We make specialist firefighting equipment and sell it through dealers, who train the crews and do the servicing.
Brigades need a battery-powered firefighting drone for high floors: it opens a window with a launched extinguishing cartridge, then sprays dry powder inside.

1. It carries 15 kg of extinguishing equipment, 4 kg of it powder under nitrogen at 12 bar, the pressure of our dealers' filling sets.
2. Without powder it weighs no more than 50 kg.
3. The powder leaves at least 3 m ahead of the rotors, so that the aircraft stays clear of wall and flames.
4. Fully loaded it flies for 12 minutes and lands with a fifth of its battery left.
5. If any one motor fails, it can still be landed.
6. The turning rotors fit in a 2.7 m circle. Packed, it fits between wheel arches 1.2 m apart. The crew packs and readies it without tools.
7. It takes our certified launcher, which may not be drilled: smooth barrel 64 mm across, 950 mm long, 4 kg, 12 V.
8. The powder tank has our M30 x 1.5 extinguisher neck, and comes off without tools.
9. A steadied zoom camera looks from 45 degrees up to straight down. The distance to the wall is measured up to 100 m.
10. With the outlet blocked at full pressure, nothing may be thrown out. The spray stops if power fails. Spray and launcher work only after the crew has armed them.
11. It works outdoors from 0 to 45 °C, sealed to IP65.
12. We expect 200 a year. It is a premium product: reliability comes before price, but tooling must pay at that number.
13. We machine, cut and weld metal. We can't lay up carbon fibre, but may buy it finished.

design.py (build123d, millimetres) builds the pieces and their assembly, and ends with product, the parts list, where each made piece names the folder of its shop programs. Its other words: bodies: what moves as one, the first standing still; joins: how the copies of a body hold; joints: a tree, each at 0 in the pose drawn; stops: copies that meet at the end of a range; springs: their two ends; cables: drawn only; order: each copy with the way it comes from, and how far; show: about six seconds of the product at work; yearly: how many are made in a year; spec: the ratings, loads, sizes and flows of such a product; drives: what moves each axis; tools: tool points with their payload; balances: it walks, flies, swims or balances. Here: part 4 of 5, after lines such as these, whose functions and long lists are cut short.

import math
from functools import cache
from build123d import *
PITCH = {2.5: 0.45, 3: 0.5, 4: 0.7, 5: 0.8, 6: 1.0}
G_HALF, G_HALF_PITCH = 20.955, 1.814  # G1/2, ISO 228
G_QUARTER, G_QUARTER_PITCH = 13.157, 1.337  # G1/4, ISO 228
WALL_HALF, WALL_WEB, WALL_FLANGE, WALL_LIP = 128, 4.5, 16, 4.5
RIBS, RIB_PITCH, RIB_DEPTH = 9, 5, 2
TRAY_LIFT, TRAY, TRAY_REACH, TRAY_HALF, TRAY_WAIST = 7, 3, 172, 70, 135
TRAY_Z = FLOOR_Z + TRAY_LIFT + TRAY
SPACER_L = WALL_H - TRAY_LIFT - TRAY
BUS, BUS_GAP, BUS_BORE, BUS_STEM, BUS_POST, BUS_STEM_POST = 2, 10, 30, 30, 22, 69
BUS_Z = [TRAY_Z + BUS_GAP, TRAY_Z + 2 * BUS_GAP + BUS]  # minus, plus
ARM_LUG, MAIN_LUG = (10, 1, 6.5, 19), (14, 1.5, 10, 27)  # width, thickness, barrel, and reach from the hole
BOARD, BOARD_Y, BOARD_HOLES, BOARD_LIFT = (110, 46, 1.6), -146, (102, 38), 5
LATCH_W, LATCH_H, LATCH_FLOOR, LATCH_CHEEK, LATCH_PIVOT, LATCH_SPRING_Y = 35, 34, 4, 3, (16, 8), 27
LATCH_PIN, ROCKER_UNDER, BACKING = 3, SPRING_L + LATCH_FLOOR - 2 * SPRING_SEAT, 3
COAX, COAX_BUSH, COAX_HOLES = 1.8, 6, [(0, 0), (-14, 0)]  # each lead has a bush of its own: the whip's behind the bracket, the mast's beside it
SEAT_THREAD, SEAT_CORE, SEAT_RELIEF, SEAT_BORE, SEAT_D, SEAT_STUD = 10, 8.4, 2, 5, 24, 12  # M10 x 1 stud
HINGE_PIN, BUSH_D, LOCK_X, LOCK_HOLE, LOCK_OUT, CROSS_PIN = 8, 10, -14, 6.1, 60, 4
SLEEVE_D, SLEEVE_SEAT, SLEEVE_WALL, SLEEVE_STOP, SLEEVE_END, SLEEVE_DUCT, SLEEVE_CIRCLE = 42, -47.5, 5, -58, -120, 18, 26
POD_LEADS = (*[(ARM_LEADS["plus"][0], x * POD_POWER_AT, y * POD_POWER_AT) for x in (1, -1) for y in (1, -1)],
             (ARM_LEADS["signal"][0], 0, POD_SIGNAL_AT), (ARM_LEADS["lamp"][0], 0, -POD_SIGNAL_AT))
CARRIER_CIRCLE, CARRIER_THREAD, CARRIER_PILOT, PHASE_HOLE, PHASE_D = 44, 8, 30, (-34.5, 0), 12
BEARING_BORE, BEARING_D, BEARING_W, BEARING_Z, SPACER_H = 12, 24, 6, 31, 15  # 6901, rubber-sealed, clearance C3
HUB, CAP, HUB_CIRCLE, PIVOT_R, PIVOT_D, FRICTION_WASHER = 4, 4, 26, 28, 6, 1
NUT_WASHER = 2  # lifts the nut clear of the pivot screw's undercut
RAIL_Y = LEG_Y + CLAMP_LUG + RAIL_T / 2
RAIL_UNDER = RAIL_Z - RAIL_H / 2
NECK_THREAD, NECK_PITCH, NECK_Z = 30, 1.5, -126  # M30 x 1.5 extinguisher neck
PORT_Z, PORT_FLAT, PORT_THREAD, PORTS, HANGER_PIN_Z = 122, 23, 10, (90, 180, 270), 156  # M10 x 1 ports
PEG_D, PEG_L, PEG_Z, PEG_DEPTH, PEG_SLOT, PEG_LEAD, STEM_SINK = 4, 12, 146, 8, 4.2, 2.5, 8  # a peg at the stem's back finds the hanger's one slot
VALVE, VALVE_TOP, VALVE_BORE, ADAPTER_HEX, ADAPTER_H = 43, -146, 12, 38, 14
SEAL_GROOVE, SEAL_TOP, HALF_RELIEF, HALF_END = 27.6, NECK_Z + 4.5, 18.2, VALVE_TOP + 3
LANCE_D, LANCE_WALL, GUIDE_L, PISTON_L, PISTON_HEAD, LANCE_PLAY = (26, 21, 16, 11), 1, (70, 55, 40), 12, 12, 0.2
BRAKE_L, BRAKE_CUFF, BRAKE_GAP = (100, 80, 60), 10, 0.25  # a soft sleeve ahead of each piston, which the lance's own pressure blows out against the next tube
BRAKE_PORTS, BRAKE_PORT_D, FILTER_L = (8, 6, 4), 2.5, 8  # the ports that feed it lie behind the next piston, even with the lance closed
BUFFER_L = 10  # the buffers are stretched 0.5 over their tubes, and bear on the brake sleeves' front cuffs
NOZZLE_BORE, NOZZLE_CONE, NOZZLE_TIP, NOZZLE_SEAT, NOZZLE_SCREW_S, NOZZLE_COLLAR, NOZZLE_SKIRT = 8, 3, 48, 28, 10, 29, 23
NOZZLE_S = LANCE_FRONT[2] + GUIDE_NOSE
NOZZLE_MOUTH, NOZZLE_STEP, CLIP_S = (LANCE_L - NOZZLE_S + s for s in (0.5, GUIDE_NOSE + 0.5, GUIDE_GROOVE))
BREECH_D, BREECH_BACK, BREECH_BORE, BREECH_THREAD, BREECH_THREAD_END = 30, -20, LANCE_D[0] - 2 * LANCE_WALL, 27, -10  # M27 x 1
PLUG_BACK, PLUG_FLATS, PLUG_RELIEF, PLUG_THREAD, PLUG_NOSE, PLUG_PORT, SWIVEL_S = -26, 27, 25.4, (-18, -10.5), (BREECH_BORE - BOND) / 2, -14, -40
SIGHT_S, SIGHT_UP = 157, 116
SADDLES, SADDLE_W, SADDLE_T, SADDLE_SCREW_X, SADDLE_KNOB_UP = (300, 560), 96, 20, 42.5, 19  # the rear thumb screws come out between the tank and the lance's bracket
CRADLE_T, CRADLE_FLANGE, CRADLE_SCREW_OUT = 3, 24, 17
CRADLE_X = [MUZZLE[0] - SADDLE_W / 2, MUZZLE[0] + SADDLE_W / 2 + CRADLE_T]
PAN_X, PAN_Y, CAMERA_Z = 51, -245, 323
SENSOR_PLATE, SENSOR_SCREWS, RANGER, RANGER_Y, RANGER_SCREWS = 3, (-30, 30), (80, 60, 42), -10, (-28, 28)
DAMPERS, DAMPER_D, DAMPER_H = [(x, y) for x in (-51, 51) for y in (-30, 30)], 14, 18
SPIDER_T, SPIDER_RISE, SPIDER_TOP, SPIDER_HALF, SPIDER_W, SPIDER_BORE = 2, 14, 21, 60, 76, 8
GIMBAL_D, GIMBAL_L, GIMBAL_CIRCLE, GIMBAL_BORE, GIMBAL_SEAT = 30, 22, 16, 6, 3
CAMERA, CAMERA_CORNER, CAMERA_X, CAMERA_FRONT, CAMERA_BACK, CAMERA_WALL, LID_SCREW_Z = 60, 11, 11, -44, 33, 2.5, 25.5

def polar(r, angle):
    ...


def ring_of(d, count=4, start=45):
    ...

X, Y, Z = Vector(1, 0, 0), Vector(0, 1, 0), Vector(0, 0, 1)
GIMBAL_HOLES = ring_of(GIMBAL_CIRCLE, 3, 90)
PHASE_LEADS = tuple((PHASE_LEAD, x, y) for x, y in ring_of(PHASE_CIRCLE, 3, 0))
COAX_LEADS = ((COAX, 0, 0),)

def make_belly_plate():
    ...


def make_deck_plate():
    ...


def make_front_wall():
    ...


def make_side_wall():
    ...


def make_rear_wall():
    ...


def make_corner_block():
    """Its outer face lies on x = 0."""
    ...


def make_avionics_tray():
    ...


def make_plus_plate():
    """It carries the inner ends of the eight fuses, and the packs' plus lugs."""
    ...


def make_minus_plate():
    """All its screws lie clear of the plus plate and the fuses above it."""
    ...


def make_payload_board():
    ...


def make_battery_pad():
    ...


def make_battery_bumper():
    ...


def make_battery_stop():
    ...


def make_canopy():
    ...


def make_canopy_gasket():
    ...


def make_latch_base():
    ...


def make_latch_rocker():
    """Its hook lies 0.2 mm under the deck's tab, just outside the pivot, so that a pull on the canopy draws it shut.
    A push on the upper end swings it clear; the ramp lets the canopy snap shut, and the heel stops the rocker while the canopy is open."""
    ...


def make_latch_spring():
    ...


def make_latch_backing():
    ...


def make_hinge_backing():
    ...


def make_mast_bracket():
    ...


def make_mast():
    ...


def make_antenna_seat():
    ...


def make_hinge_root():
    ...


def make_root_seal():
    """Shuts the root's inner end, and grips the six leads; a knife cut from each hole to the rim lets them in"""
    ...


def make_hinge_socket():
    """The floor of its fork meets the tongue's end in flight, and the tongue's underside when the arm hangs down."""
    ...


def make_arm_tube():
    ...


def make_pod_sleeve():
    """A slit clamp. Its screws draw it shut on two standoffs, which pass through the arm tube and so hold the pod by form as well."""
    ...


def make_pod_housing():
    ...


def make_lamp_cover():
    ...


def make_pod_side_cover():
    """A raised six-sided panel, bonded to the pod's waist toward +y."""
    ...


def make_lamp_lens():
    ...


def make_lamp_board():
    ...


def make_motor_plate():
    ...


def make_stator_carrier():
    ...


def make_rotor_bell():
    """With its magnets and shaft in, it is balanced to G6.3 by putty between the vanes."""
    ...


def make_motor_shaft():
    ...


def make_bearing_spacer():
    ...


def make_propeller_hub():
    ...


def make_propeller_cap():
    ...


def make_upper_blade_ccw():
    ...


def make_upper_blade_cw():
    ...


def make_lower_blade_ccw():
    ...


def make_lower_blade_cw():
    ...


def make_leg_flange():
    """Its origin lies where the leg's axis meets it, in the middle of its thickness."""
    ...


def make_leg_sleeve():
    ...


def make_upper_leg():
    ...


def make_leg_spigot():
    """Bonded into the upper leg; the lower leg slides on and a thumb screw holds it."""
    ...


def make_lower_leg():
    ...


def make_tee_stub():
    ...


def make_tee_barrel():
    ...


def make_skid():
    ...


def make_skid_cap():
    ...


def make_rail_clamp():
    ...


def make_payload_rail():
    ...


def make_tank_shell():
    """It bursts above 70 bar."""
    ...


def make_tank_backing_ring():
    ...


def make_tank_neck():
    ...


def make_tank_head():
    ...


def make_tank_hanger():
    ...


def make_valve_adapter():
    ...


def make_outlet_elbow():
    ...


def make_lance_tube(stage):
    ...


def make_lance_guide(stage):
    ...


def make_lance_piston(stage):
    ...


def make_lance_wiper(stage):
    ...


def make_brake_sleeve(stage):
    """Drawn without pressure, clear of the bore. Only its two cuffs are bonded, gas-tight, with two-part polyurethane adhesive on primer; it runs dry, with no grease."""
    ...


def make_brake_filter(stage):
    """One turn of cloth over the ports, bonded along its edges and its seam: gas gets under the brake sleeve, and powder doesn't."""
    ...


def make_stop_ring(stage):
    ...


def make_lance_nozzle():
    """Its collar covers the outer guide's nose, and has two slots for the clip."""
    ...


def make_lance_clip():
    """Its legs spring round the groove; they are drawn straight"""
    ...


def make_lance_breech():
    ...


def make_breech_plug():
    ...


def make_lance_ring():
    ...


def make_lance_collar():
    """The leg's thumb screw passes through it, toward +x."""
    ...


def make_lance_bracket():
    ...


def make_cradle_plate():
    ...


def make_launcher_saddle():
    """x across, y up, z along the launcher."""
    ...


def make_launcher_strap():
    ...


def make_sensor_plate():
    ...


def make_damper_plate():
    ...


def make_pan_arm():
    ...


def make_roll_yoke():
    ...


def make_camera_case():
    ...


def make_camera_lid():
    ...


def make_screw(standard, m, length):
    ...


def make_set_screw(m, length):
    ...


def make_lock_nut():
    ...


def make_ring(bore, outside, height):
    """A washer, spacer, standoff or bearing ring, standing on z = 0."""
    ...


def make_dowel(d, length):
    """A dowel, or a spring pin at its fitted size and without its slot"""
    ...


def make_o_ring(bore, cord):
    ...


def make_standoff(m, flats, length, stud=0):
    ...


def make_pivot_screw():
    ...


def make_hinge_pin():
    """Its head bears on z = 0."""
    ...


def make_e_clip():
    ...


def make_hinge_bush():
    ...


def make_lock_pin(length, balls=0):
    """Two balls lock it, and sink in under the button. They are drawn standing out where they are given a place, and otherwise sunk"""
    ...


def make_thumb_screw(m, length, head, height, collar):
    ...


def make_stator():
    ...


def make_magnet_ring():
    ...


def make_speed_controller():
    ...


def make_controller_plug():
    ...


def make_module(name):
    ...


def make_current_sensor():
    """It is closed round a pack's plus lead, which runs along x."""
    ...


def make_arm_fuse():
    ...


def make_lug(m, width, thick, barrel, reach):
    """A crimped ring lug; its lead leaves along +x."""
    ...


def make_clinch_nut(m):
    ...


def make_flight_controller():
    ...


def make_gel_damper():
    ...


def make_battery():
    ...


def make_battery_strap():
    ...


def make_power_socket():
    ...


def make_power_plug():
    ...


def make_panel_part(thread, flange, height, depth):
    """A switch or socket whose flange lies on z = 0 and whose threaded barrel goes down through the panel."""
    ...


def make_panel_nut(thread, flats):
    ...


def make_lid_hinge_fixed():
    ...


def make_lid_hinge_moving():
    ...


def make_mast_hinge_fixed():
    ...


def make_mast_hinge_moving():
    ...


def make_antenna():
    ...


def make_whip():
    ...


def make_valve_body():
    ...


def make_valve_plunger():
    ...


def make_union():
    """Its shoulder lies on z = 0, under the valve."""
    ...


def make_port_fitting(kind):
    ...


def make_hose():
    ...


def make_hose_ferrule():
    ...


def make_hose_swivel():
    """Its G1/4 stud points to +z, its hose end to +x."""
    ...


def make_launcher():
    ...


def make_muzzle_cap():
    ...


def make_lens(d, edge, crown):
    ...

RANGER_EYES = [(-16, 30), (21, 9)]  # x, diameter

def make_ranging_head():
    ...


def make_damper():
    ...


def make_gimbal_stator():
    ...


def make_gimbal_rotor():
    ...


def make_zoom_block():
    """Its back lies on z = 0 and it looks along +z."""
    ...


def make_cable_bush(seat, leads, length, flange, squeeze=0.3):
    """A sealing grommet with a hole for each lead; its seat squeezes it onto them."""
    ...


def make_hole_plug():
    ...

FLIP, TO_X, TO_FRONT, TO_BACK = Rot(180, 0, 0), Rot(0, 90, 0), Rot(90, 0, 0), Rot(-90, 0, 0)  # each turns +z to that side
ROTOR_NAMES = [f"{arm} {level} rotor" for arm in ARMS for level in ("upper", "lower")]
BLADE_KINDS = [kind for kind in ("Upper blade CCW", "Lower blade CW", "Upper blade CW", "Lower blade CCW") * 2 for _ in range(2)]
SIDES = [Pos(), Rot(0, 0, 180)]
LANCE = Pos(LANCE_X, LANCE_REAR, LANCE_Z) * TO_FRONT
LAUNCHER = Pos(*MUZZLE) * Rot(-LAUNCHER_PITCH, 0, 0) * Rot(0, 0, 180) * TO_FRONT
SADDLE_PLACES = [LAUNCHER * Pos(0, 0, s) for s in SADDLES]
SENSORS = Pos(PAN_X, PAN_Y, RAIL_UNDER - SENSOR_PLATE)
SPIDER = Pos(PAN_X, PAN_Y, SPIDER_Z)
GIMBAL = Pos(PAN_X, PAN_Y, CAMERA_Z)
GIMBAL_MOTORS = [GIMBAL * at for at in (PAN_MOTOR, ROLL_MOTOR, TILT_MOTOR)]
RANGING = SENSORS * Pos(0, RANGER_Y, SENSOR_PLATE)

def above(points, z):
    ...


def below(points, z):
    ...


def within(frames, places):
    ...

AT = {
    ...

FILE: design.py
    "Nozzle set screw, thread lock": within([LANCE * side for side in SIDES], [Pos(LANCE_D[3] / 2 - LANCE_WALL + 6, 0, NOZZLE_S + NOZZLE_SCREW_S) * TO_X]),
    "Lance clip": [LANCE * Pos(0, 0, NOZZLE_S + CLIP_S)],
    "Cradle plate": above([(x, 0) for x in CRADLE_X], RAIL_UNDER),
    "Cradle screw, thread lock": below([(x - CRADLE_SCREW_OUT, y) for x in CRADLE_X for y in (-RAIL_Y, RAIL_Y)], RAIL_UNDER - CRADLE_T),
    "Launcher saddle": SADDLE_PLACES,
    "Saddle thumb screw": within(SADDLE_PLACES, [Pos(side * (SADDLE_W / 2 + CRADLE_T), SADDLE_KNOB_UP) * Rot(0, 90 * side, 0) for side in (1, -1)]),
    "Launcher strap": SADDLE_PLACES,
    "Strap screw": within(SADDLE_PLACES, [Pos(x, -7.5) * TO_FRONT for x in (SADDLE_SCREW_X, -SADDLE_SCREW_X)]),
    "Launcher": [LAUNCHER],
    "Launcher muzzle cap": [LAUNCHER],
    "Sight lens": [LAUNCHER * Pos(0, SIGHT_UP, SIGHT_S + 14) * FLIP],
    "Sensor plate": [SENSORS],
    "Sensor plate screw, thread lock": below([(PAN_X + x, -RAIL_Y) for x in SENSOR_SCREWS], RAIL_UNDER - SENSOR_PLATE),
    "Ranging head": [RANGING],
    **{name: [RANGING * Pos(x, 6 - RANGER[1] / 2, RANGER[2] / 2 + 1) * TO_FRONT] for name, (x, _) in zip(("Ranging lens", "Laser window"), RANGER_EYES)},
    "Ranging head screw": within([SENSORS], below([(x, RANGER_Y) for x in RANGER_SCREWS], 0)),
    "Gimbal damper": within([SPIDER], above(DAMPERS, SPIDER_T)),
    "Damper screw, thread lock": within([SPIDER], below(DAMPERS, 0)) + within([SENSORS], above(DAMPERS, SENSOR_PLATE)),
    "Damper plate": [SPIDER],
    "Gimbal motor stator": GIMBAL_MOTORS,
    "Gimbal motor rotor": GIMBAL_MOTORS,
    "Gimbal stator screw": [motor * at for motor, t in zip(GIMBAL_MOTORS, (SPIDER_T, GIMBAL_SEAT, GIMBAL_SEAT)) for at in below(GIMBAL_HOLES, -t)],
    "Gimbal rotor screw": [motor * at for motor, t in zip(GIMBAL_MOTORS, (GIMBAL_SEAT, GIMBAL_SEAT, CAMERA_WALL)) for at in above(GIMBAL_HOLES, GIMBAL_L + t)],
    "Pan arm": [GIMBAL],
    "Roll yoke": [GIMBAL],
    "Camera case": [GIMBAL],
    "Camera lid": [GIMBAL],
    "Camera window": [GIMBAL * Pos(CAMERA_X, CAMERA_FRONT - 2, 0) * TO_FRONT],
    "Camera side plug": [GIMBAL * Pos(CAMERA_X + CAMERA / 2, 0, 0) * TO_X],
    "Zoom camera block": [GIMBAL * Pos(CAMERA_X, CAMERA_BACK, 0) * TO_FRONT],
    "Zoom block screw": [GIMBAL * Pos(CAMERA_X + x, CAMERA_BACK + CAMERA_WALL, z) * TO_BACK for x, z in ring_of(30, 2, 0)],
    "Camera lid screw": [GIMBAL * Pos(CAMERA_X, CAMERA_BACK + CAMERA_WALL, z) * TO_BACK for z in (LID_SCREW_Z, -LID_SCREW_Z)],
}


if __name__ == "__main__":
    assembly = Compound(children=[
        *[at * make_belly_plate() for at in AT["Belly plate"]],  # Belly plate
        *[at * make_deck_plate() for at in AT["Deck plate"]],  # Deck plate
        *[at * make_rear_wall() for at in AT["Rear wall"]],  # Rear wall
        *[at * make_front_wall() for at in AT["Front wall"]],  # Front wall
        *[at * make_side_wall() for at in AT["Side wall"]],  # Side wall
        *[at * make_corner_block() for at in AT["Corner block"]],  # Corner block
        *[at * make_screw("ISO7380", 3, 8) for at in AT["Wall screw"]],  # Wall screw
        *[at * make_screw("ISO7380", 5, 12) for at in AT["Belly corner screw, thread lock"]],  # Belly corner screw, thread lock
        *[at * make_screw("ISO7380", 5, 12) for at in AT["Deck corner screw, thread lock"]],  # Deck corner screw, thread lock
        *[at * make_screw("ISO7380", 4, 14) for at in AT["Root key screw, thread lock"]],  # Root key screw, thread lock
        *[at * make_ring(4.3, 8, TRAY_LIFT) for at in AT["Tray sleeve"]],  # Tray sleeve
        *[at * make_standoff(4, 8, SPACER_L) for at in AT["Deck spacer"]],  # Deck spacer
        *[at * make_screw("ISO7380", 4, 20) for at in AT["Belly spacer screw"]],  # Belly spacer screw
        *[at * make_screw("ISO7380", 4, 10) for at in AT["Deck spacer screw, thread lock"]],  # Deck spacer screw, thread lock
        *[at * make_panel_part(12, 17, 20, 10) for at in AT["Sensor socket"]],  # Sensor socket
        *[at * make_panel_part(12, 17, 20, 10) for at in AT["Launcher socket"]],  # Launcher socket
        *[at * make_panel_part(12, 17, 20, 10) for at in AT["Valve socket"]],  # Valve socket
        *[at * make_panel_part(12, 17, 6, 10) for at in AT["Belly vent"]],  # Belly vent
        *[at * make_panel_nut(12, 15) for at in AT["Belly socket nut"]],  # Belly socket nut
        *[at * make_panel_part(16, 20, 6, 22) for at in AT["Arming switch"]],  # Arming switch
        *[at * make_panel_nut(16, 19) for at in AT["Arming switch nut"]],  # Arming switch nut
        *[at * make_avionics_tray() for at in AT["Avionics tray"]],  # Avionics tray
        *[at * make_minus_plate() for at in AT["Minus bus plate"]],  # Minus bus plate
        *[at * make_plus_plate() for at in AT["Plus bus plate"]],  # Plus bus plate
        *[at * make_clinch_nut(4) for at in AT["Minus clinch nut"]],  # Minus clinch nut
        *[at * make_clinch_nut(5) for at in AT["Fuse clinch nut"]],  # Fuse clinch nut
        *[at * make_clinch_nut(6) for at in AT["Main clinch nut"]],  # Main clinch nut
        *[at * make_standoff(5, 10, BUS_Z[1] + BUS - TRAY_Z, 6) for at in AT["Fuse post"]],  # Fuse post
        *[at * make_arm_fuse() for at in AT["Arm fuse"]],  # Arm fuse
        *[at * make_lug(5, *ARM_LUG) for at in AT["Plus lug"]],  # Plus lug
        *[at * make_lug(4, *ARM_LUG) for at in AT["Minus lug"]],  # Minus lug
        *[at * make_lug(6, *MAIN_LUG) for at in AT["Main lug"]],  # Main lug
        *[at * make_screw("ISO7380", 5, 8) for at in AT["Fuse screw"]],  # Fuse screw
        *[at * make_screw("ISO7380", 4, 6) for at in AT["Minus lug screw"]],  # Minus lug screw
        *[at * make_screw("ISO4762", 6, 8) for at in AT["Main lug screw"]],  # Main lug screw
        *[at * make_standoff(3, 6, BUS_GAP, 8) for at in AT["Bus post"]],  # Bus post
        *[at * make_screw("ISO7380", 3, 8) for at in AT["Bus screw"]],  # Bus screw
        *[at * make_module("Positioning receiver") for at in AT["Positioning receiver"]],  # Positioning receiver
        *[at * make_module("Radio") for at in AT["Radio"]],  # Radio
        *[at * make_module("Converter 12 V") for at in AT["Converter 12 V"]],  # Converter 12 V
        *[at * make_module("Converter 5 V") for at in AT["Converter 5 V"]],  # Converter 5 V
        *[at * make_module("Fuse block") for at in AT["Fuse block"]],  # Fuse block
        *[at * make_current_sensor() for at in AT["Current sensor"]],  # Current sensor
        *[at * make_screw("ISO7380", 3, 5) for at in AT["Module screw, thread lock"]],  # Module screw, thread lock
        *[at * make_gel_damper() for at in AT["Gel damper"]],  # Gel damper
        *[at * make_flight_controller() for at in AT["Flight controller"]],  # Flight controller
        *[at * make_standoff(3, 5.5, BOARD_LIFT, 5) for at in AT["Board post"]],  # Board post
        *[at * make_payload_board() for at in AT["Payload board"]],  # Payload board
        *[at * make_screw("ISO7380", 3, 5) for at in AT["Board screw"]],  # Board screw
        *[at * make_battery_pad() for at in AT["Battery pad"]],  # Battery pad
        *[at * make_battery_stop() for at in AT["Battery stop"]],  # Battery stop
        *[at * make_battery_bumper() for at in AT["Battery bumper"]],  # Battery bumper
        *[at * make_screw("ISO7380", 3, 5) for at in AT["Battery stop screw, thread lock"]],  # Battery stop screw, thread lock
        *[at * make_battery() for at in AT["Battery"]],  # Battery
        *[at * make_battery_strap() for at in AT["Battery strap"]],  # Battery strap
        *[at * make_power_socket() for at in AT["Power socket"]],  # Power socket
        *[at * make_power_plug() for at in AT["Power plug"]],  # Power plug
        *[at * make_screw("ISO7380", 3, 5) for at in AT["Power socket screw, thread lock"]],  # Power socket screw, thread lock
        *[at * make_canopy_gasket() for at in AT["Canopy gasket"]],  # Canopy gasket
        *[at * make_canopy() for at in AT["Canopy"]],  # Canopy
        *[at * make_latch_base() for at in AT["Latch base"]],  # Latch base
        *[at * make_latch_rocker() for at in AT["Latch rocker"]],  # Latch rocker
        *[at * make_dowel(LATCH_PIN, LATCH_W) for at in AT["Latch pin"]],  # Latch pin
        *[at * make_latch_spring() for at in AT["Latch spring"]],  # Latch spring
        *[at * make_latch_backing() for at in AT["Latch backing plate"]],  # Latch backing plate
        *[at * make_screw("ISO7380", 3, 6) for at in AT["Latch screw"]],  # Latch screw
        *[at * make_screw("ISO7380", 3, 10) for at in AT["Latch base screw"]],  # Latch base screw
        *[at * make_lid_hinge_fixed() for at in AT["Canopy hinge fixed leaf"]],  # Canopy hinge fixed leaf
        *[at * make_lid_hinge_moving() for at in AT["Canopy hinge moving leaf"]],  # Canopy hinge moving leaf
        *[at * make_hinge_backing() for at in AT["Hinge backing plate"]],  # Hinge backing plate
        *[at * make_screw("ISO7380", 3, 8) for at in AT["Fixed leaf screw"]],  # Fixed leaf screw
        *[at * make_screw("ISO7380", 3, 10) for at in AT["Moving leaf screw"]],  # Moving leaf screw
        *[at * make_mast_bracket() for at in AT["Mast bracket"]],  # Mast bracket
        *[at * make_screw("ISO7380", 3, 8) for at in AT["Mast bracket screw"]],  # Mast bracket screw
        *[at * make_mast_hinge_fixed() for at in AT["Mast hinge fork"]],  # Mast hinge fork
        *[at * make_mast_hinge_moving() for at in AT["Mast hinge knuckle"]],  # Mast hinge knuckle
        *[at * make_set_screw(3, 4) for at in AT["Mast set screw, thread lock"]],  # Mast set screw, thread lock
        *[at * make_mast() for at in AT["Mast"]],  # Mast
        *[at * make_antenna_seat() for at in AT["Antenna seat"]],  # Antenna seat
        *[at * make_antenna() for at in AT["GNSS antenna"]],  # GNSS antenna
        *[at * make_whip() for at in AT["Radio whip"]],  # Radio whip
        *[at * make_hinge_root() for at in AT["Hinge root"]],  # Hinge root
        *[at * make_root_seal() for at in AT["Root seal"]],  # Root seal
        *[at * make_hinge_bush() for at in AT["Hinge bush"]],  # Hinge bush
        *[at * make_hinge_socket() for at in AT["Hinge socket"]],  # Hinge socket
        *[at * make_hinge_pin() for at in AT["Hinge pin"]],  # Hinge pin
        *[at * make_e_clip() for at in AT["Hinge pin clip"]],  # Hinge pin clip
        *[at * make_lock_pin(50) for at in AT["Arm lock pin"]],  # Arm lock pin
        *[at * make_arm_tube() for at in AT["Arm tube"]],  # Arm tube
        *[at * make_dowel(CROSS_PIN, 40) for at in AT["Arm cross pin"]],  # Arm cross pin
        *[at * make_pod_sleeve() for at in AT["Pod sleeve"]],  # Pod sleeve
        *[at * make_ring(4, 6, 40) for at in AT["Sleeve standoff"]],  # Sleeve standoff
        *[at * make_screw("ISO7380", 4, 10) for at in AT["Sleeve clamp screw"]],  # Sleeve clamp screw
        *[at * make_screw("ISO4762", 4, 12) for at in AT["Sleeve screw"]],  # Sleeve screw

        *[at * make_cable_bush(SLEEVE_DUCT, POD_LEADS, 15, 21) for at in AT["Pod cable bush"]],  # Pod cable bush
        *[at * make_cable_bush(PHASE_D, PHASE_LEADS, 4, 12.8) for at in AT["Motor cable bush"]],  # Motor cable bush
        *[at * make_cable_bush(COAX_BUSH, COAX_LEADS, WALL_WEB - RIB_DEPTH, 9) for at in AT["Wall cable bush"]],  # Wall cable bush
        *[at * make_cable_bush(COAX_BUSH, COAX_LEADS, WALL_WEB + 1, 9) for at in AT["Mast cable bush"]],  # Mast cable bush
        *[at * make_pod_housing() for at in AT["Pod housing"]],  # Pod housing
        *[at * make_screw("ISO10642", 3, 10) for at in AT["Pod screw"]],  # Pod screw
        *[at * make_pod_side_cover() for at in AT["Pod side cover"]],  # Pod side cover
        *[at * make_lamp_board() for at in AT["Lamp board"]],  # Lamp board
        *[at * make_lamp_cover() for at in AT["Lamp cover"]],  # Lamp cover
        *[at * make_lamp_lens() for at in AT["Lamp lens"]],  # Lamp lens
        *[at * make_screw("ISO7380", 3, 8) for at in AT["Lamp screw"]],  # Lamp screw
        *[at * make_motor_plate() for at in AT["Motor plate"]],  # Motor plate
        *[at * make_stator_carrier() for at in AT["Stator carrier"]],  # Stator carrier
        *[at * make_screw("ISO10642", 4, 10) for at in AT["Carrier screw, thread lock"]],  # Carrier screw, thread lock
        *[at * make_speed_controller() for at in AT["Speed controller"]],  # Speed controller
        *[at * make_controller_plug() for at in AT["Controller plug"]],  # Controller plug
        *[at * make_screw("ISO7380", 3, 6) for at in AT["Speed controller screw, thread lock"]],  # Speed controller screw, thread lock
        *[at * make_stator() for at in AT["Motor stator"]],  # Motor stator
        *[at * make_magnet_ring() for at in AT["Motor magnet ring"]],  # Motor magnet ring
        *[at * make_rotor_bell() for at in AT["Rotor bell"]],  # Rotor bell
        *[at * make_motor_shaft() for at in AT["Motor shaft"]],  # Motor shaft
        *[at * make_ring(15.9, BEARING_D, BEARING_W) for at in AT["Bearing outer ring"]],  # Bearing outer ring
        *[at * make_ring(BEARING_BORE, 15.8, BEARING_W) for at in AT["Bearing inner ring"]],  # Bearing inner ring
        *[at * make_bearing_spacer() for at in AT["Bearing spacer"]],  # Bearing spacer
        *[at * make_ring(5.3, 15, 1) for at in AT["Shaft washer"]],  # Shaft washer
        *[at * make_screw("ISO7380", 5, 10) for at in AT["Shaft screw, thread lock"]],  # Shaft screw, thread lock
        *[at * make_propeller_hub() for at in AT["Propeller hub"]],  # Propeller hub
        *[at * make_screw("ISO4762", 4, 12) for at in AT["Hub screw, thread lock"]],  # Hub screw, thread lock
        *[at * make_pivot_screw() for at in AT["Blade pivot screw"]],  # Blade pivot screw
        *[at * make_ring(6.4, 18, FRICTION_WASHER) for at in AT["Friction washer"]],  # Friction washer
        *[at * make_upper_blade_ccw() for at in AT["Upper blade CCW"]],  # Upper blade CCW
        *[at * make_upper_blade_cw() for at in AT["Upper blade CW"]],  # Upper blade CW
        *[at * make_lower_blade_ccw() for at in AT["Lower blade CCW"]],  # Lower blade CCW
        *[at * make_lower_blade_cw() for at in AT["Lower blade CW"]],  # Lower blade CW
        *[at * make_propeller_cap() for at in AT["Propeller cap"]],  # Propeller cap
        *[at * make_ring(5.3, 15, NUT_WASHER) for at in AT["Blade nut washer"]],  # Blade nut washer
        *[at * make_lock_nut() for at in AT["Blade nut"]],  # Blade nut
        *[at * make_leg_flange() for at in AT["Leg flange"]],  # Leg flange
        *[at * make_screw("ISO7380", 5, 20) for at in AT["Leg flange screw"]],  # Leg flange screw
        *[at * make_screw("ISO7380", 5, 16) for at in AT["Leg flange bolt"]],  # Leg flange bolt
        *[at * make_lock_nut() for at in AT["Leg flange nut"]],  # Leg flange nut
        *[at * make_leg_sleeve() for at in AT["Leg sleeve"]],  # Leg sleeve
        *[at * make_dowel(CROSS_PIN, 35) for at in AT["Leg cross pin"]],  # Leg cross pin
        *[at * make_upper_leg() for at in AT["Upper leg"]],  # Upper leg
        *[at * make_leg_spigot() for at in AT["Leg spigot"]],  # Leg spigot
        *[at * make_lower_leg() for at in AT["Lower leg"]],  # Lower leg
        *[at * make_thumb_screw(5, 16, 16, 7, 9) for at in AT["Leg thumb screw"]],  # Leg thumb screw
        *[at * make_tee_stub() for at in AT["Tee stub"]],  # Tee stub
        *[at * make_tee_barrel() for at in AT["Tee barrel"]],  # Tee barrel
        *[at * make_skid() for at in AT["Skid"]],  # Skid
        *[at * make_skid_cap() for at in AT["Skid cap"]],  # Skid cap
        *[at * make_rail_clamp() for at in AT["Rail clamp"]],  # Rail clamp
        *[at * make_screw("ISO4762", 4, 16) for at in AT["Rail clamp screw"]],  # Rail clamp screw
        *[at * make_payload_rail() for at in AT["Payload rail"]],  # Payload rail
        *[at * make_screw("ISO7380", 5, 20) for at in AT["Rail screw"]],  # Rail screw
        *[at * make_tank_hanger() for at in AT["Tank hanger"]],  # Tank hanger
        *[at * make_screw("ISO7380", 4, 10) for at in AT["Hanger screw, thread lock"]],  # Hanger screw, thread lock
        *[at * make_lock_pin(32, 26) for at in AT["Tank release pin"]],  # Tank release pin
        *[at * make_tank_shell() for at in AT["Tank shell"]],  # Tank shell
        *[at * make_tank_head() for at in AT["Tank head"]],  # Tank head
        *[at * make_dowel(PEG_D, PEG_L) for at in AT["Tank peg"]],  # Tank peg
        *[at * make_tank_backing_ring() for at in AT["Tank backing ring"]],  # Tank backing ring
        *[at * make_tank_neck() for at in AT["Tank neck"]],  # Tank neck
        *[at * make_port_fitting("gauge") for at in AT["Pressure gauge"]],  # Pressure gauge
        *[at * make_port_fitting("relief") for at in AT["Relief valve"]],  # Relief valve
        *[at * make_port_fitting("filler") for at in AT["Filling valve"]],  # Filling valve
        *[at * make_o_ring(27, 3) for at in AT["Neck O-ring"]],  # Neck O-ring
        *[at * make_valve_adapter() for at in AT["Valve adapter"]],  # Valve adapter
        *[at * make_valve_body() for at in AT["Powder valve body"]],  # Powder valve body
        *[at * make_valve_plunger() for at in AT["Powder valve plunger"]],  # Powder valve plunger
        *[at * make_union() for at in AT["Outlet union"]],  # Outlet union
        *[at * make_outlet_elbow() for at in AT["Outlet elbow"]],  # Outlet elbow
        *[at * make_hose_ferrule() for at in AT["Hose ferrule"]],  # Hose ferrule
        *[at * make_hose() for at in AT["Powder hose"]],  # Powder hose
        *[at * make_hose_swivel() for at in AT["Hose swivel"]],  # Hose swivel
        *[at * make_lance_collar() for at in AT["Lance collar"]],  # Lance collar
        *[at * make_lance_bracket() for at in AT["Lance bracket"]],  # Lance bracket
        *[at * make_thumb_screw(6, 20, 40, 10, 4) for at in AT["Lance knob"]],  # Lance knob
        *[at * make_thumb_screw(5, 16, 16, 7, 9) for at in AT["Lance thumb screw"]],  # Lance thumb screw
        *[at * make_lance_ring() for at in AT["Lance ring"]],  # Lance ring
        *[at * make_lance_breech() for at in AT["Lance breech"]],  # Lance breech
        *[at * make_breech_plug() for at in AT["Breech plug"]],  # Breech plug
        *[at * make_o_ring(21.5, 1.5) for at in AT["Breech O-ring"]],  # Breech O-ring
        *[at * make_lance_tube(0) for at in AT["Lance tube 26"]],  # Lance tube 26
        *[at * make_lance_tube(1) for at in AT["Lance tube 21"]],  # Lance tube 21
        *[at * make_lance_tube(2) for at in AT["Lance tube 16"]],  # Lance tube 16
        *[at * make_lance_tube(3) for at in AT["Lance tube 11"]],  # Lance tube 11
        *[at * make_lance_guide(0) for at in AT["Lance guide 26"]],  # Lance guide 26
        *[at * make_lance_guide(1) for at in AT["Lance guide 21"]],  # Lance guide 21
        *[at * make_lance_guide(2) for at in AT["Lance guide 16"]],  # Lance guide 16
        *[at * make_lance_piston(1) for at in AT["Lance piston 21"]],  # Lance piston 21
        *[at * make_lance_piston(2) for at in AT["Lance piston 16"]],  # Lance piston 16
        *[at * make_lance_piston(3) for at in AT["Lance piston 11"]],  # Lance piston 11
        *[at * make_o_ring(21.5, 1.5) for at in AT["Piston O-ring 21"]],  # Piston O-ring 21
        *[at * make_o_ring(16.5, 1.5) for at in AT["Piston O-ring 16"]],  # Piston O-ring 16
        *[at * make_o_ring(11.5, 1.5) for at in AT["Piston O-ring 11"]],  # Piston O-ring 11
        *[at * make_lance_wiper(1) for at in AT["Lance wiper 21"]],  # Lance wiper 21
        *[at * make_lance_wiper(2) for at in AT["Lance wiper 16"]],  # Lance wiper 16
        *[at * make_lance_wiper(3) for at in AT["Lance wiper 11"]],  # Lance wiper 11
        *[at * make_stop_ring(1) for at in AT["Lance stop ring 21"]],  # Lance stop ring 21
        *[at * make_stop_ring(2) for at in AT["Lance stop ring 16"]],  # Lance stop ring 16
        *[at * make_brake_sleeve(1) for at in AT["Lance brake sleeve 21"]],  # Lance brake sleeve 21
        *[at * make_brake_sleeve(2) for at in AT["Lance brake sleeve 16"]],  # Lance brake sleeve 16
        *[at * make_brake_sleeve(3) for at in AT["Lance brake sleeve 11"]],  # Lance brake sleeve 11
        *[at * make_brake_filter(1) for at in AT["Lance brake filter 21"]],  # Lance brake filter 21
        *[at * make_brake_filter(2) for at in AT["Lance brake filter 16"]],  # Lance brake filter 16
        *[at * make_brake_filter(3) for at in AT["Lance brake filter 11"]],  # Lance brake filter 11
        *[at * make_ring(20.5, 23, BUFFER_L) for at in AT["Lance buffer 21"]],  # Lance buffer 21
        *[at * make_ring(15.5, 18, BUFFER_L) for at in AT["Lance buffer 16"]],  # Lance buffer 16
        *[at * make_ring(10.5, 13, BUFFER_L) for at in AT["Lance buffer 11"]],  # Lance buffer 11
        *[at * make_lance_nozzle() for at in AT["Lance nozzle"]],  # Lance nozzle
        *[at * make_set_screw(3, 6) for at in AT["Nozzle set screw, thread lock"]],  # Nozzle set screw, thread lock
        *[at * make_lance_clip() for at in AT["Lance clip"]],  # Lance clip
        *[at * make_cradle_plate() for at in AT["Cradle plate"]],  # Cradle plate
        *[at * make_screw("ISO7380", 4, 10) for at in AT["Cradle screw, thread lock"]],  # Cradle screw, thread lock
        *[at * make_launcher_saddle() for at in AT["Launcher saddle"]],  # Launcher saddle
        *[at * make_thumb_screw(5, 10, 16, 6, 7) for at in AT["Saddle thumb screw"]],  # Saddle thumb screw
        *[at * make_launcher_strap() for at in AT["Launcher strap"]],  # Launcher strap
        *[at * make_screw("ISO4762", 5, 16) for at in AT["Strap screw"]],  # Strap screw
        *[at * make_launcher() for at in AT["Launcher"]],  # Launcher
        *[at * make_muzzle_cap() for at in AT["Launcher muzzle cap"]],  # Launcher muzzle cap
        *[at * make_lens(32, 2, 5) for at in AT["Sight lens"]],  # Sight lens
        *[at * make_sensor_plate() for at in AT["Sensor plate"]],  # Sensor plate
        *[at * make_screw("ISO7380", 4, 10) for at in AT["Sensor plate screw, thread lock"]],  # Sensor plate screw, thread lock
        *[at * make_ranging_head() for at in AT["Ranging head"]],  # Ranging head
        *[at * make_lens(25, 1, 4) for at in AT["Ranging lens"]],  # Ranging lens
        *[at * make_lens(9, 1, 1) for at in AT["Laser window"]],  # Laser window
        *[at * make_screw("ISO7380", 3, 8) for at in AT["Ranging head screw"]],  # Ranging head screw
        *[at * make_damper() for at in AT["Gimbal damper"]],  # Gimbal damper
        *[at * make_screw("ISO7380", 3, 8) for at in AT["Damper screw, thread lock"]],  # Damper screw, thread lock
        *[at * make_damper_plate() for at in AT["Damper plate"]],  # Damper plate
        *[at * make_gimbal_stator() for at in AT["Gimbal motor stator"]],  # Gimbal motor stator
        *[at * make_gimbal_rotor() for at in AT["Gimbal motor rotor"]],  # Gimbal motor rotor
        *[at * make_screw("ISO4762", 2.5, 6) for at in AT["Gimbal stator screw"]],  # Gimbal stator screw
        *[at * make_screw("ISO4762", 2.5, 6) for at in AT["Gimbal rotor screw"]],  # Gimbal rotor screw
        *[at * make_pan_arm() for at in AT["Pan arm"]],  # Pan arm
        *[at * make_roll_yoke() for at in AT["Roll yoke"]],  # Roll yoke
        *[at * make_camera_case() for at in AT["Camera case"]],  # Camera case
        *[at * make_camera_lid() for at in AT["Camera lid"]],  # Camera lid
        *[at * make_lens(47, 1.5, 2) for at in AT["Camera window"]],  # Camera window
        *[at * make_hole_plug() for at in AT["Camera side plug"]],  # Camera side plug
        *[at * make_zoom_block() for at in AT["Zoom camera block"]],  # Zoom camera block
        *[at * make_screw("ISO4762", 2.5, 6) for at in AT["Zoom block screw"]],  # Zoom block screw
        *[at * make_screw("TAPPING", 2.9, 9.5) for at in AT["Camera lid screw"]],  # Camera lid screw
    ])


# ---- The product
AL, STRONG, PROFILE, SHEET = "aluminium 6061-T6", "aluminium 7075-T6", "aluminium 6063-T6", "aluminium 5052-H32"
CARBON, DARK, BELL, GREY, LIGHT = (f"#{grey} anodised aluminium" for grey in ("333335", "3e3e40", "525254", "68686a", "8c8c8e"))
BLACK, BLADE, TANK_RED = "black plastic", "#3a3a3c plastic", "#96161a paint"
MOTOR_KIT = "frameless brushless outrunner motor 7620, 100 KV, 36 slots, 42 poles, 48 V 2500 W, sensorless, coils and lead joints in a closed 0.2 mm resin coat sealed to IP65, air gaps between coils open"
PROPELLER_BLADE = "folding propeller blade 34 x 12, carbon laminate, bushed 6 mm eye, 4500 rpm, of a balanced pair"
LANCE_TUBE = "roll-wrapped on a ground mandrel and ground outside, both within 0.05, cut to length and chamfered"
GIMBAL_MOTOR = "hollow-shaft gimbal motor 30 x 22, 12 V, 0.25 N m, 300 rpm, with bearings, magnetic encoder and driver"
POWDER_VALVE = "pilot-operated solenoid valve for dry powder, G1/2, bore 12, 25 bar, 12 V 18 W, normally closed"
HOSE = "reinforced hose 10 x 14, 20 bar, with crimped ferrule and sealed G1/4 swivel elbow"
LID_HINGE = "torque hinge 40 x 46, 0.8 N m, with stop at 105 degrees"
MAST_HINGE = "folding mount for an 8 mm antenna mast, 6 mm shank with flat, torque hinge 1 N m"
LAUNCHER_UNIT = "sealed launcher unit for extinguishing cartridges, with video sight, 12 V"
RANGER_UNIT = "laser ranging head, 100 m, 12 V 3 W"


def thread(d, start, end, male=False, pitch=None):
    return {"male": male, "d": d, "pitch": pitch or PITCH[d], "from": list(start), "to": list(end)}


def made(folder, material, finish, *threads):
    return {"folder": folder, "material": material, "finish": finish, **({"threads": list(threads)} if threads else {})}


def bought(name, material, finish, grams, *threads):
    return {"bought": name, "material": material, "finish": finish, "grams": grams, **({"threads": list(threads)} if threads else {})}


def screw(size):
    return {"bought": size, "material": "stainless steel", "finish": "blackened steel"}


# Every screw that goes into metal is locked: by liquid where its name says so, and otherwise by a lock nut or a nylon patch.
# The G1/2, G1/4 and M10 x 1 threads of the powder circuit are made up with thread sealant, which also sets the way that the valve faces.
PORT_STUD = thread(PORT_THREAD, (0, 0, 0), (0, 0, -8), True, 1)
SOCKET_BARREL = thread(12, (0, 0, 0), (0, 0, -10), True, 1)
PIECES = {
    "Belly plate": made("belly_plate", STRONG, CARBON),
    "Deck plate": made("deck_plate", STRONG, GREY),
    "Rear wall": made("rear_wall", PROFILE, GREY),
    "Front wall": made("front_wall", PROFILE, GREY),
    "Side wall": made("side_wall", PROFILE, GREY),
    "Corner block": made("corner_block", AL, DARK),
    "Wall screw": screw("ISO7380 M3x8"),
    "Belly corner screw, thread lock": screw("ISO7380 M5x12"),
    "Deck corner screw, thread lock": screw("ISO7380 M5x12"),
    "Root key screw, thread lock": screw("ISO7380 M4x14"),
    "Tray sleeve": bought("spacer sleeve 4.3 x 8 x 7, aluminium", "aluminium", "aluminium", 0.8),
    "Deck spacer": bought("hexagon standoff M4 x 40, female-female, aluminium", "aluminium", "aluminium", 4.6, thread(4, (0, 0, 0), (0, 0, SPACER_L))),
    "Belly spacer screw": screw("ISO7380 M4x20"),
    "Deck spacer screw, thread lock": screw("ISO7380 M4x10"),
    "Sensor socket": bought("sealed bulkhead connector M12, A-coded, 8 pins, 2 A a pin, with its plug", "brass", BLACK, 22, SOCKET_BARREL),
    "Launcher socket": bought("sealed bulkhead connector M12, Y-coded, 4 pins of 6 A and 4 for data, with its plug", "brass", BLACK, 22, SOCKET_BARREL),
    "Valve socket": bought("sealed bulkhead connector M12, T-coded, 4 pins, 12 A, with its plug", "brass", BLACK, 22, SOCKET_BARREL),
    "Belly vent": bought("membrane vent M12 x 1 with O-ring, IP67", "PA6", BLACK, 2, SOCKET_BARREL),
    "Belly socket nut": bought("panel nut M12 x 1", "brass", "chrome", 2, thread(12, (0, 0, 0), (0, 0, 3), False, 1)),
    "Arming switch": bought("sealed key switch 16 mm, 5 A, payload arming", "stainless steel", "stainless steel", 20, thread(16, (0, 0, 0), (0, 0, -22), True, 1)),
    "Arming switch nut": bought("panel nut M16 x 1", "brass", "chrome", 3, thread(16, (0, 0, 0), (0, 0, 3), False, 1)),
    "Avionics tray": made("avionics_tray", AL, DARK),
    "Minus bus plate": made("minus_bus_plate", "copper", "tin"),
    "Plus bus plate": made("plus_bus_plate", "copper", "tin"),
    "Minus clinch nut": {"bought": "CLINCH M4"},
    "Fuse clinch nut": {"bought": "CLINCH M5"},
    "Main clinch nut": {"bought": "CLINCH M6"},
    "Fuse post": bought("insulating standoff M5 x 24, male-female, glass-filled nylon with brass inserts", "PA6-GF30", "white plastic", 4,
                        thread(5, (0, 0, 0), (0, 0, -6), True), thread(5, (0, 0, BUS_Z[1] + BUS - TRAY_Z), (0, 0, 14))),
    "Arm fuse": bought("bolt-down fuse MIDI 70 A, 58 V", "copper", "brown plastic", 5),
    "Plus lug": bought("crimp ring lug 6 mm2, M5, tinned", "copper", "tin-plated steel", 2),
    "Minus lug": bought("crimp ring lug 6 mm2, M4, tinned", "copper", "tin-plated steel", 2),
    "Main lug": bought("crimp ring lug 25 mm2, M6, tinned", "copper", "tin-plated steel", 9),
    "Fuse screw": screw("ISO7380 M5x8"),
    "Minus lug screw": screw("ISO7380 M4x6"),
    "Main lug screw": screw("ISO4762 M6x8"),
    "Bus post": bought("insulating standoff M3 x 10, male-female, glass-filled nylon", "PA6-GF30", "white plastic", 0.4, thread(3, (0, 0, 0), (0, 0, -8), True), thread(3, (0, 0, BUS_GAP), (0, 0, 1))),
    "Bus screw": screw("ISO7380 M3x8"),
    "Positioning receiver": bought("dual-antenna RTK GNSS receiver, 5 V 1.5 W", "aluminium", DARK, 60),
    "Radio": bought("2.4 and 5.8 GHz control and video radio, 15 to 60 V 6 W, external antennas", "aluminium", DARK, 90),
    "Converter 12 V": bought("potted DC converter 60 V to 12 V, 10 A, fused", "aluminium", "aluminium", 95),
    "Converter 5 V": bought("potted DC converter 60 V to 5 V, 5 A, fused", "aluminium", "aluminium", 30),
    "Fuse block": bought("fuse block 58 V with four mini blade fuses, 5, 2, 2 and 2 A, and keyed outlets", "PBT-GF30", BLACK, 25),
    "Current sensor": bought("split-core Hall current sensor 400 A, 5 V", "PBT-GF30", BLACK, 35),
    "Module screw, thread lock": screw("ISO7380 M3x5"),
    "Gel damper": bought("self-adhesive damping pad 12 x 5", "foam", "blue rubber", 0.5),
    "Flight controller": bought("flight controller with triple IMU and barometer, 5 V 3 W", "aluminium", "orange plastic", 75),
    "Board post": bought("hexagon standoff M3 x 5, male-female, brass", "brass", "brass", 1.1, thread(3, (0, 0, 0), (0, 0, -5), True), thread(3, (0, 0, BOARD_LIFT), (0, 0, 1))),
    "Payload board": made("payload_board", "FR4", "green plastic"),
    "Board screw": screw("ISO7380 M3x5"),
    "Battery pad": made("battery_pad", "foam", "black rubber"),
    "Battery stop": made("battery_stop", SHEET, DARK),
    "Battery bumper": made("battery_bumper", "foam", "black rubber"),
    "Battery stop screw, thread lock": screw("ISO7380 M3x5"),
    "Battery": bought("lithium polymer battery 12S 45.6 V 30 Ah 10C, 1368 Wh, in a hard case with folding handle, with slow 200 A fuse, protection and thermistor", "lithium polymer", BLACK, 7000),
    "Battery strap": bought("webbing strap 25 mm with cam buckle", "fabric", "black fabric", 35),
    "Power socket": bought("anti-spark battery socket, 2 poles, 300 A", "PA6", "yellow plastic", 35),
    "Power plug": bought("anti-spark battery plug, 2 poles, 300 A, keyed", "PA6", "yellow plastic", 35),
    "Power socket screw, thread lock": screw("ISO7380 M3x5"),
    "Canopy gasket": made("canopy_gasket", "foam", "grey rubber"),
    "Canopy": made("canopy", "PC-ABS", "#ee2a2a paint"),
    "Latch base": made("latch_base", AL, LIGHT),
    "Latch rocker": made("latch_rocker", "acetal (POM)", "#8c8c8e plastic"),  # it slides easily on the deck's tab, and on its pin
    "Latch pin": bought("slotted spring pin ISO 8752 3 x 35, stainless", "stainless spring steel", "stainless steel", 1.3),
    "Latch spring": made("latch_spring", "stainless steel 304", "stainless steel"),
    "Latch backing plate": made("latch_backing", AL, "aluminium"),
    "Latch screw": screw("ISO7380 M3x6"),
    "Latch base screw": screw("ISO7380 M3x10"),
    "Canopy hinge fixed leaf": bought(LID_HINGE, "zinc die-cast", BLACK, 30),
    "Canopy hinge moving leaf": bought(LID_HINGE, "zinc die-cast", BLACK, 22),
    "Hinge backing plate": made("hinge_backing", AL, "aluminium"),
    "Fixed leaf screw": screw("ISO7380 M3x8"),
    "Moving leaf screw": screw("ISO7380 M3x10"),
    "Mast bracket": made("mast_bracket", AL, DARK),
    "Mast bracket screw": screw("ISO7380 M3x8"),
    "Mast hinge fork": bought(MAST_HINGE, "aluminium", DARK, 4),
    "Mast hinge knuckle": bought(MAST_HINGE, "aluminium", DARK, 3),
    "Mast set screw, thread lock": screw("ISO4026 M3x4"),
    "Mast": made("mast", AL, GREY),
    "Antenna seat": made("antenna_seat", AL, DARK, thread(SEAT_THREAD, (0, 0, SEAT_RELIEF), (0, 0, SEAT_STUD), True, 1)),
    "GNSS antenna": bought("multi-band GNSS antenna 62 mm, M10 x 1 mount", "ASA", "#48484a plastic", 55, thread(SEAT_THREAD, (0, 0, 0), (0, 0, SEAT_STUD + 2), False, 1)),
    "Radio whip": bought("whip antenna 2.4 and 5.8 GHz, sealed M6 stud", "TPU", "#38383a plastic", 14, thread(6, (0, 0, 0), (0, 0, -7), True)),
    "Hinge root": made("hinge_root", STRONG, DARK),
    "Root seal": made("root_seal", "rubber EPDM", "black rubber"),
    "Hinge bush": bought("flanged composite bush 8 x 10 x 9.5, flange 15", "bronze with PTFE lining", "tin-plated steel", 2.75),
    "Hinge socket": made("hinge_socket", STRONG, DARK),
    "Hinge pin": bought("headed pin 8 x 46, ground, with groove for an E-clip 6, stainless", "stainless steel 420", "blackened steel", 20),
    "Hinge pin clip": screw("DIN6799 6"),
    "Arm lock pin": bought("ball lock pin 6 x 45, button head, stainless, 16 kN double shear", "stainless steel", DARK, 16),
    "Arm tube": made("arm_tube", STRONG, CARBON),
    "Arm cross pin": bought("slotted spring pin ISO 8752 4 x 40, stainless", "stainless spring steel", BLACK, 2.5),
    "Pod sleeve": made("pod_sleeve", AL, DARK),
    "Sleeve standoff": bought("round standoff M4 x 40, female-female, 6 across, stainless", "stainless steel", "stainless steel", 5, thread(4, (0, 0, 0), (0, 0, 40))),
    "Sleeve clamp screw": screw("ISO7380 M4x10"),
    "Sleeve screw": screw("ISO4762 M4x12"),
    "Pod cable bush": bought("sealing grommet for six leads (4 x 4.5, 3 and 2.5 mm), slit, in an 18 mm hole, 15 long", "rubber EPDM", "black rubber", 3.7),
    "Motor cable bush": bought("sealing grommet for three 4.5 mm leads, in a 12 mm hole, 4 long", "rubber EPDM", "black rubber", 0.4),
    "Wall cable bush": bought("sealing grommet for one 1.8 mm lead, in a 6 mm hole, 2.5 long", "rubber EPDM", "black rubber", 0.2),
    "Mast cable bush": bought("sealing grommet for one 1.8 mm lead, in a 6 mm hole, 5.5 long", "rubber EPDM", "black rubber", 0.3),
    "Pod housing": made("pod_housing", AL, DARK),
    "Pod screw": screw("ISO10642 M3x10"),
    "Pod side cover": made("pod_side_cover", "PA12", "#3c3c3e plastic"),
    "Lamp board": made("lamp_board", "FR4", "white plastic"),
    "Lamp cover": made("lamp_cover", "PA12", "#3c3c3e plastic"),
    "Lamp lens": made("lamp_lens", "PC", "#58c81e plastic"),
    "Lamp screw": screw("ISO7380 M3x8"),
    "Motor plate": made("motor_plate", AL, DARK),
    "Stator carrier": made("stator_carrier", AL, DARK),
    "Carrier screw, thread lock": screw("ISO10642 M4x10"),
    "Speed controller": bought("potted brushless speed controller 80 A, 14S, sensorless, CAN, with XT90 socket", "aluminium", BLACK, 83),
    "Controller plug": bought("keyed plug XT90, 2 poles, 90 A", "PA6", "yellow plastic", 8),
    "Speed controller screw, thread lock": screw("ISO7380 M3x6"),
    "Motor stator": bought(MOTOR_KIT, "electrical steel and copper", "copper", 348),
    "Motor magnet ring": bought(MOTOR_KIT, "NdFeB in a steel yoke", "steel", 130),
    "Rotor bell": made("rotor_bell", AL, BELL),
    "Motor shaft": made("motor_shaft", "stainless steel 303", "stainless steel"),
    "Bearing outer ring": {"bought": "BEARING 6901"},
    "Bearing inner ring": {"bought": "BEARING 6901"},
    "Bearing spacer": made("bearing_spacer", STRONG, "aluminium"),
    "Shaft washer": bought("large washer ISO7093 M5, 15 x 1, stainless", "stainless steel", "stainless steel", 1.2),
    "Shaft screw, thread lock": screw("ISO7380 M5x10"),
    "Propeller hub": made("propeller_hub", STRONG, DARK),
    "Hub screw, thread lock": screw("ISO4762 M4x12"),
    "Blade pivot screw": bought("shoulder screw 6 x 16, M5, ISO 7379, 12.9", "alloy steel 12.9", "blackened steel", 7.3, thread(5, (0, 0, -2.4), (0, 0, -9.5), True)),
    "Friction washer": bought("large nylon washer 6.4 x 18 x 1", "PA6", BLACK, 0.25),
    "Upper blade CCW": bought(f"{PROPELLER_BLADE}, counter-clockwise, tip down", "carbon fibre laminate", BLADE, 92),
    "Upper blade CW": bought(f"{PROPELLER_BLADE}, clockwise, tip down", "carbon fibre laminate", BLADE, 92),
    "Lower blade CCW": bought(f"{PROPELLER_BLADE}, counter-clockwise, tip up", "carbon fibre laminate", BLADE, 92),
    "Lower blade CW": bought(f"{PROPELLER_BLADE}, clockwise, tip up", "carbon fibre laminate", BLADE, 92),
    "Propeller cap": made("propeller_cap", STRONG, DARK),
    "Blade nut washer": bought("thick washer DIN 7349 M5, 5.3 x 15 x 2, stainless", "stainless steel", "blackened steel", 2.4),
    "Blade nut": screw("ISO7040 M5"),
    "Leg flange": made("leg_flange", AL, DARK),
    "Leg flange screw": screw("ISO7380 M5x20"),
    "Leg flange bolt": screw("ISO7380 M5x16"),
    "Leg flange nut": screw("ISO7040 M5"),
    "Leg sleeve": made("leg_sleeve", AL, DARK),
    "Leg cross pin": bought("slotted spring pin ISO 8752 4 x 35, stainless", "stainless spring steel", BLACK, 2.3),
    "Upper leg": made("upper_leg", AL, CARBON),
    "Leg spigot": made("leg_spigot", AL, GREY),
    "Lower leg": made("lower_leg", AL, CARBON),
    "Leg thumb screw": bought("knurled thumb screw M5 x 16, with collar, head 16", "stainless steel", GREY, 13, thread(5, (0, 0, 0), (0, 0, -16), True)),
    "Tee stub": made("tee_stub", AL, DARK),
    "Tee barrel": made("tee_barrel", AL, DARK),
    "Skid": made("skid", AL, CARBON),
    "Skid cap": made("skid_cap", "rubber EPDM", "#3a3a3c rubber"),
    "Rail clamp": made("rail_clamp", AL, GREY),
    "Rail clamp screw": screw("ISO4762 M4x16"),
    "Payload rail": made("payload_rail", STRONG, GREY),
    "Rail screw": screw("ISO7380 M5x20"),
    "Tank hanger": made("tank_hanger", AL, GREY),
    "Hanger screw, thread lock": screw("ISO7380 M4x10"),
    "Tank release pin": bought("ball lock pin 6 x 25, button head, stainless, 16 kN double shear", "stainless steel", DARK, 12),
    "Tank shell": made("tank_shell", "structural steel S355", TANK_RED),
    "Tank backing ring": made("tank_backing_ring", "structural steel S355", "steel"),
    "Tank peg": bought("slotted spring pin ISO 8752 4 x 12, stainless", "stainless spring steel", "stainless steel", 0.8),
    "Tank head": made("tank_head", "structural steel S355", TANK_RED, *[thread(PORT_THREAD, (*polar(PORT_FLAT, a), PORT_Z), (*polar(12, a), PORT_Z), False, 1) for a in PORTS]),
    "Tank neck": made("tank_neck", "mild steel S235", TANK_RED, thread(NECK_THREAD, (0, 0, NECK_Z + 4), (0, 0, -105), False, NECK_PITCH)),
    "Pressure gauge": bought("extinguisher pressure gauge 25 mm, 0 to 28 bar, M10 x 1", "brass", "chrome", 22, PORT_STUD),
    "Relief valve": bought("relief valve 18 bar, M10 x 1", "brass", "brass", 24, PORT_STUD),
    "Filling valve": bought("nitrogen filling valve with cap, M10 x 1", "brass", "brass", 18, PORT_STUD),
    "Neck O-ring": {"bought": "ORING 27x3", "material": "rubber NBR"},
    "Valve adapter": made("valve_adapter", "brass C360", "nickel", thread(NECK_THREAD, (0, 0, SEAL_TOP), (0, 0, NECK_Z + 18), True, NECK_PITCH),
                              thread(G_HALF, (0, 0, HALF_END), (0, 0, VALVE_TOP - 10), True, G_HALF_PITCH)),
    "Powder valve body": bought(POWDER_VALVE, "brass", LIGHT, 480, *[thread(G_HALF, (0, 0, way * VALVE / 2), (0, 0, way * 11), False, G_HALF_PITCH) for way in (1, -1)]),
    "Powder valve plunger": bought(POWDER_VALVE, "stainless steel", "stainless steel", 50),
    "Outlet union": bought("compression union G1/2 to 12 mm tube, stainless, with face seal", "stainless steel", GREY, 85, thread(G_HALF, (0, 0, 0), (0, 0, 10), True, G_HALF_PITCH)),
    "Outlet elbow": made("outlet_elbow", "stainless steel 304", "stainless steel"),
    "Hose ferrule": bought(HOSE, "stainless steel", "stainless steel", 14),
    "Powder hose": bought(HOSE, "rubber EPDM", "#c4c4c4 rubber", 45),
    "Hose swivel": bought(HOSE, "stainless steel", GREY, 60, thread(G_QUARTER, (0, 0, PLUG_BACK - SWIVEL_S), (0, 0, PLUG_BACK - SWIVEL_S + 10), True, G_QUARTER_PITCH)),
    "Lance collar": made("lance_collar", AL, GREY),
    "Lance bracket": made("lance_bracket", AL, GREY),
    "Lance knob": bought("fluted knob 40, M6 x 20 stainless stud", "PA6", "#77777a plastic", 22, thread(6, (0, 0, 0), (0, 0, -20), True)),
    "Lance thumb screw": bought("knurled thumb screw M5 x 16, with collar, head 16, flat point", "stainless steel", GREY, 13, thread(5, (0, 0, 0), (0, 0, -16), True)),
    "Lance ring": made("lance_ring", STRONG, DARK),
    "Lance breech": made("lance_breech", AL, GREY, thread(BREECH_THREAD, (0, 0, BREECH_BACK), (0, 0, BREECH_THREAD_END), False, 1)),
    "Breech plug": made("breech_plug", AL, GREY, thread(BREECH_THREAD, (0, 0, PLUG_THREAD[0]), (0, 0, PLUG_THREAD[1]), True, 1)),
    "Breech O-ring": {"bought": "ORING 21.5x1.5", "material": "rubber NBR"},
    "Lance tube 26": bought(f"carbon tube 26 x 24, {LANCE_TUBE}", "carbon fibre laminate", "#3e3e40 plastic", 164),
    "Lance tube 21": bought(f"carbon tube 21 x 19, {LANCE_TUBE}", "carbon fibre laminate", "#3e3e40 plastic", 130),
    "Lance tube 16": bought(f"carbon tube 16 x 14, {LANCE_TUBE}", "carbon fibre laminate", "#3e3e40 plastic", 96),
    "Lance tube 11": bought(f"carbon tube 11 x 9, {LANCE_TUBE}", "carbon fibre laminate", "#3e3e40 plastic", 64),
    "Lance guide 26": made("lance_guide_26", "PET", "black plastic"),
    "Lance guide 21": made("lance_guide_21", "PET", "black plastic"),
    "Lance guide 16": made("lance_guide_16", "PET", "black plastic"),
    "Lance piston 21": made("lance_piston_21", "PET", "black plastic"),
    "Lance piston 16": made("lance_piston_16", "PET", "black plastic"),
    "Lance piston 11": made("lance_piston_11", "PET", "black plastic"),
    "Piston O-ring 21": {"bought": "ORING 21.5x1.5", "material": "rubber NBR"},
    "Piston O-ring 16": {"bought": "ORING 16.5x1.5", "material": "rubber NBR"},
    "Piston O-ring 11": {"bought": "ORING 11.5x1.5", "material": "rubber NBR"},
    "Lance wiper 21": bought("felt ring 21.5 x 24 x 3", "felt", "grey fabric", 0.1),
    "Lance wiper 16": bought("felt ring 16.5 x 19 x 3", "felt", "grey fabric", 0.1),
    "Lance wiper 11": bought("felt ring 11.5 x 14 x 3", "felt", "grey fabric", 0.1),
    "Lance stop ring 21": {**bought("round wire snap ring for a 21 mm shaft, wire 1.6, stainless", "stainless spring steel", "stainless steel", 1), "flexible": True},
    "Lance stop ring 16": {**bought("round wire snap ring for a 16 mm shaft, wire 1.6, stainless", "stainless spring steel", "stainless steel", 0.75), "flexible": True},
    "Lance brake sleeve 21": bought(f"polyurethane tubing 21 x 23.5, 80 Shore A, cut to {BRAKE_L[0]}", "TPU", "black rubber", 10),
    "Lance brake sleeve 16": bought(f"polyurethane tubing 16 x 18.5, 80 Shore A, cut to {BRAKE_L[1]}", "TPU", "black rubber", 6.3),
    "Lance brake sleeve 11": bought(f"polyurethane tubing 11 x 13.5, 80 Shore A, cut to {BRAKE_L[2]}", "TPU", "black rubber", 3.3),
    **{f"Lance brake filter {d}": bought(f"woven polyester filter cloth, 15 micron, 0.05 thick, strip {FILTER_L} wide for a {d} mm tube", "fabric", "white fabric", 0.02) for d in LANCE_D[1:]},
    "Lance buffer 21": bought(f"polyurethane tubing 20.5 x 23, 95 Shore A, cut to {BUFFER_L}", "TPU", "black rubber", 0.8),
    "Lance buffer 16": bought(f"polyurethane tubing 15.5 x 18, 95 Shore A, cut to {BUFFER_L}", "TPU", "black rubber", 0.6),
    "Lance buffer 11": bought(f"polyurethane tubing 10.5 x 13, 95 Shore A, cut to {BUFFER_L}", "TPU", "black rubber", 0.4),
    "Lance nozzle": made("lance_nozzle", AL, BELL),
    "Nozzle set screw, thread lock": screw("ISO4026 M3x6"),
    "Lance clip": bought("wire retaining clip for a 26 mm quick coupling, wire 1.8, stainless", "stainless spring steel", "blackened steel", 1.5),
    "Cradle plate": made("cradle_plate", SHEET, DARK),
    "Cradle screw, thread lock": screw("ISO7380 M4x10"),
    "Launcher saddle": made("launcher_saddle", AL, GREY),
    "Saddle thumb screw": bought("knurled thumb screw M5 x 10, with collar, head 16", "stainless steel", GREY, 11, thread(5, (0, 0, 0), (0, 0, -10), True)),
    "Launcher strap": made("launcher_strap", AL, DARK),
    "Strap screw": screw("ISO4762 M5x16"),
    "Launcher": bought(LAUNCHER_UNIT, "aluminium", DARK, 3900),
    "Launcher muzzle cap": bought(LAUNCHER_UNIT, "PP", "white plastic", 40),
    "Sight lens": bought(LAUNCHER_UNIT, "glass", "chrome", 12),
    "Sensor plate": made("sensor_plate", STRONG, DARK),
    "Sensor plate screw, thread lock": screw("ISO7380 M4x10"),
    "Ranging head": bought(RANGER_UNIT, "aluminium", LIGHT, 230, *[thread(3, (x, 0, 0), (x, 0, 7)) for x in RANGER_SCREWS]),
    "Ranging lens": bought(RANGER_UNIT, "glass", "chrome", 4),
    "Laser window": bought(RANGER_UNIT, "glass", "black plastic", 0.3),
    "Ranging head screw": screw("ISO7380 M3x8"),
    "Gimbal damper": bought("rubber buffer mount 14 x 18, two tapped holes M3", "rubber", "#58585a rubber", 5, thread(3, (0, 0, 0), (0, 0, 7)), thread(3, (0, 0, DAMPER_H), (0, 0, DAMPER_H - 7))),
    "Damper screw, thread lock": screw("ISO7380 M3x8"),
    "Damper plate": made("damper_plate", SHEET, GREY),
    "Gimbal motor stator": bought(GIMBAL_MOTOR, "aluminium", GREY, 26, *[thread(2.5, (x, y, 0), (x, y, 4.8)) for x, y in GIMBAL_HOLES]),

    "Gimbal motor rotor": bought(GIMBAL_MOTOR, "aluminium", BELL, 18, *[thread(2.5, (x, y, GIMBAL_L), (x, y, GIMBAL_L - 4.8)) for x, y in GIMBAL_HOLES]),
    "Gimbal stator screw": screw("ISO4762 M2.5x6"),
    "Gimbal rotor screw": screw("ISO4762 M2.5x6"),
    "Pan arm": made("pan_arm", "PA12", "#3c3c3e plastic"),
    "Roll yoke": made("roll_yoke", "PA12", "#58585a plastic"),
    "Camera case": made("camera_case", "PA12", "#6c6c6e plastic"),
    "Camera lid": made("camera_lid", "PA12", "#6c6c6e plastic"),
    "Camera window": bought("hard-coated polycarbonate window 47 mm", "PC", "clear", 5),
    "Camera side plug": bought("solid rubber blanking plug for a 22 mm hole in a 2.5 mm wall", "rubber EPDM", "#58585a rubber", 4),
    "Zoom camera block": bought("30x zoom block camera, 4K, 12 V 4 W, with gimbal IMU", "aluminium", "#2c2c30 plastic", 190, *[thread(2.5, (x, y, 0), (x, y, 5)) for x, y in ring_of(30, 2, 0)]),
    "Zoom block screw": screw("ISO4762 M2.5x6"),
    "Camera lid screw": screw("TAPPING 2.9x9.5"),
}


def copies(name, k=0, of=1):
    """The names of a piece's copies: all of them, or the k-th of so many equal shares."""
    count = len(AT[name]) // of
    return [f"{name}-{k * count + i + 1}" for i in range(count)]


def share(k, of, *pieces):
    return [copy for name in pieces for copy in copies(name, k, of)]


def spot(frame, x=0, y=0, z=0):
    return [round(v, 3) for v in (frame * Pos(x, y, z)).position]


def way(frame, along=Z):
    return [round(v, 6) + 0 for v in (frame * Pos(Vector(along).normalized())).position - frame.position]


BLADES = [f"{kind}-{BLADE_KINDS[:i + 1].count(kind)}" for i, kind in enumerate(BLADE_KINDS)]
BLADE_NAMES = [f"{rotor} blade {n}" for rotor in ROTOR_NAMES for n in "AB"]
STAGES = ["lance stage 2", "lance stage 3", "lance stage 4"]
MAST_NAMES = ["right mast", "left mast"]
AXES = ["pan", "roll", "tilt"]
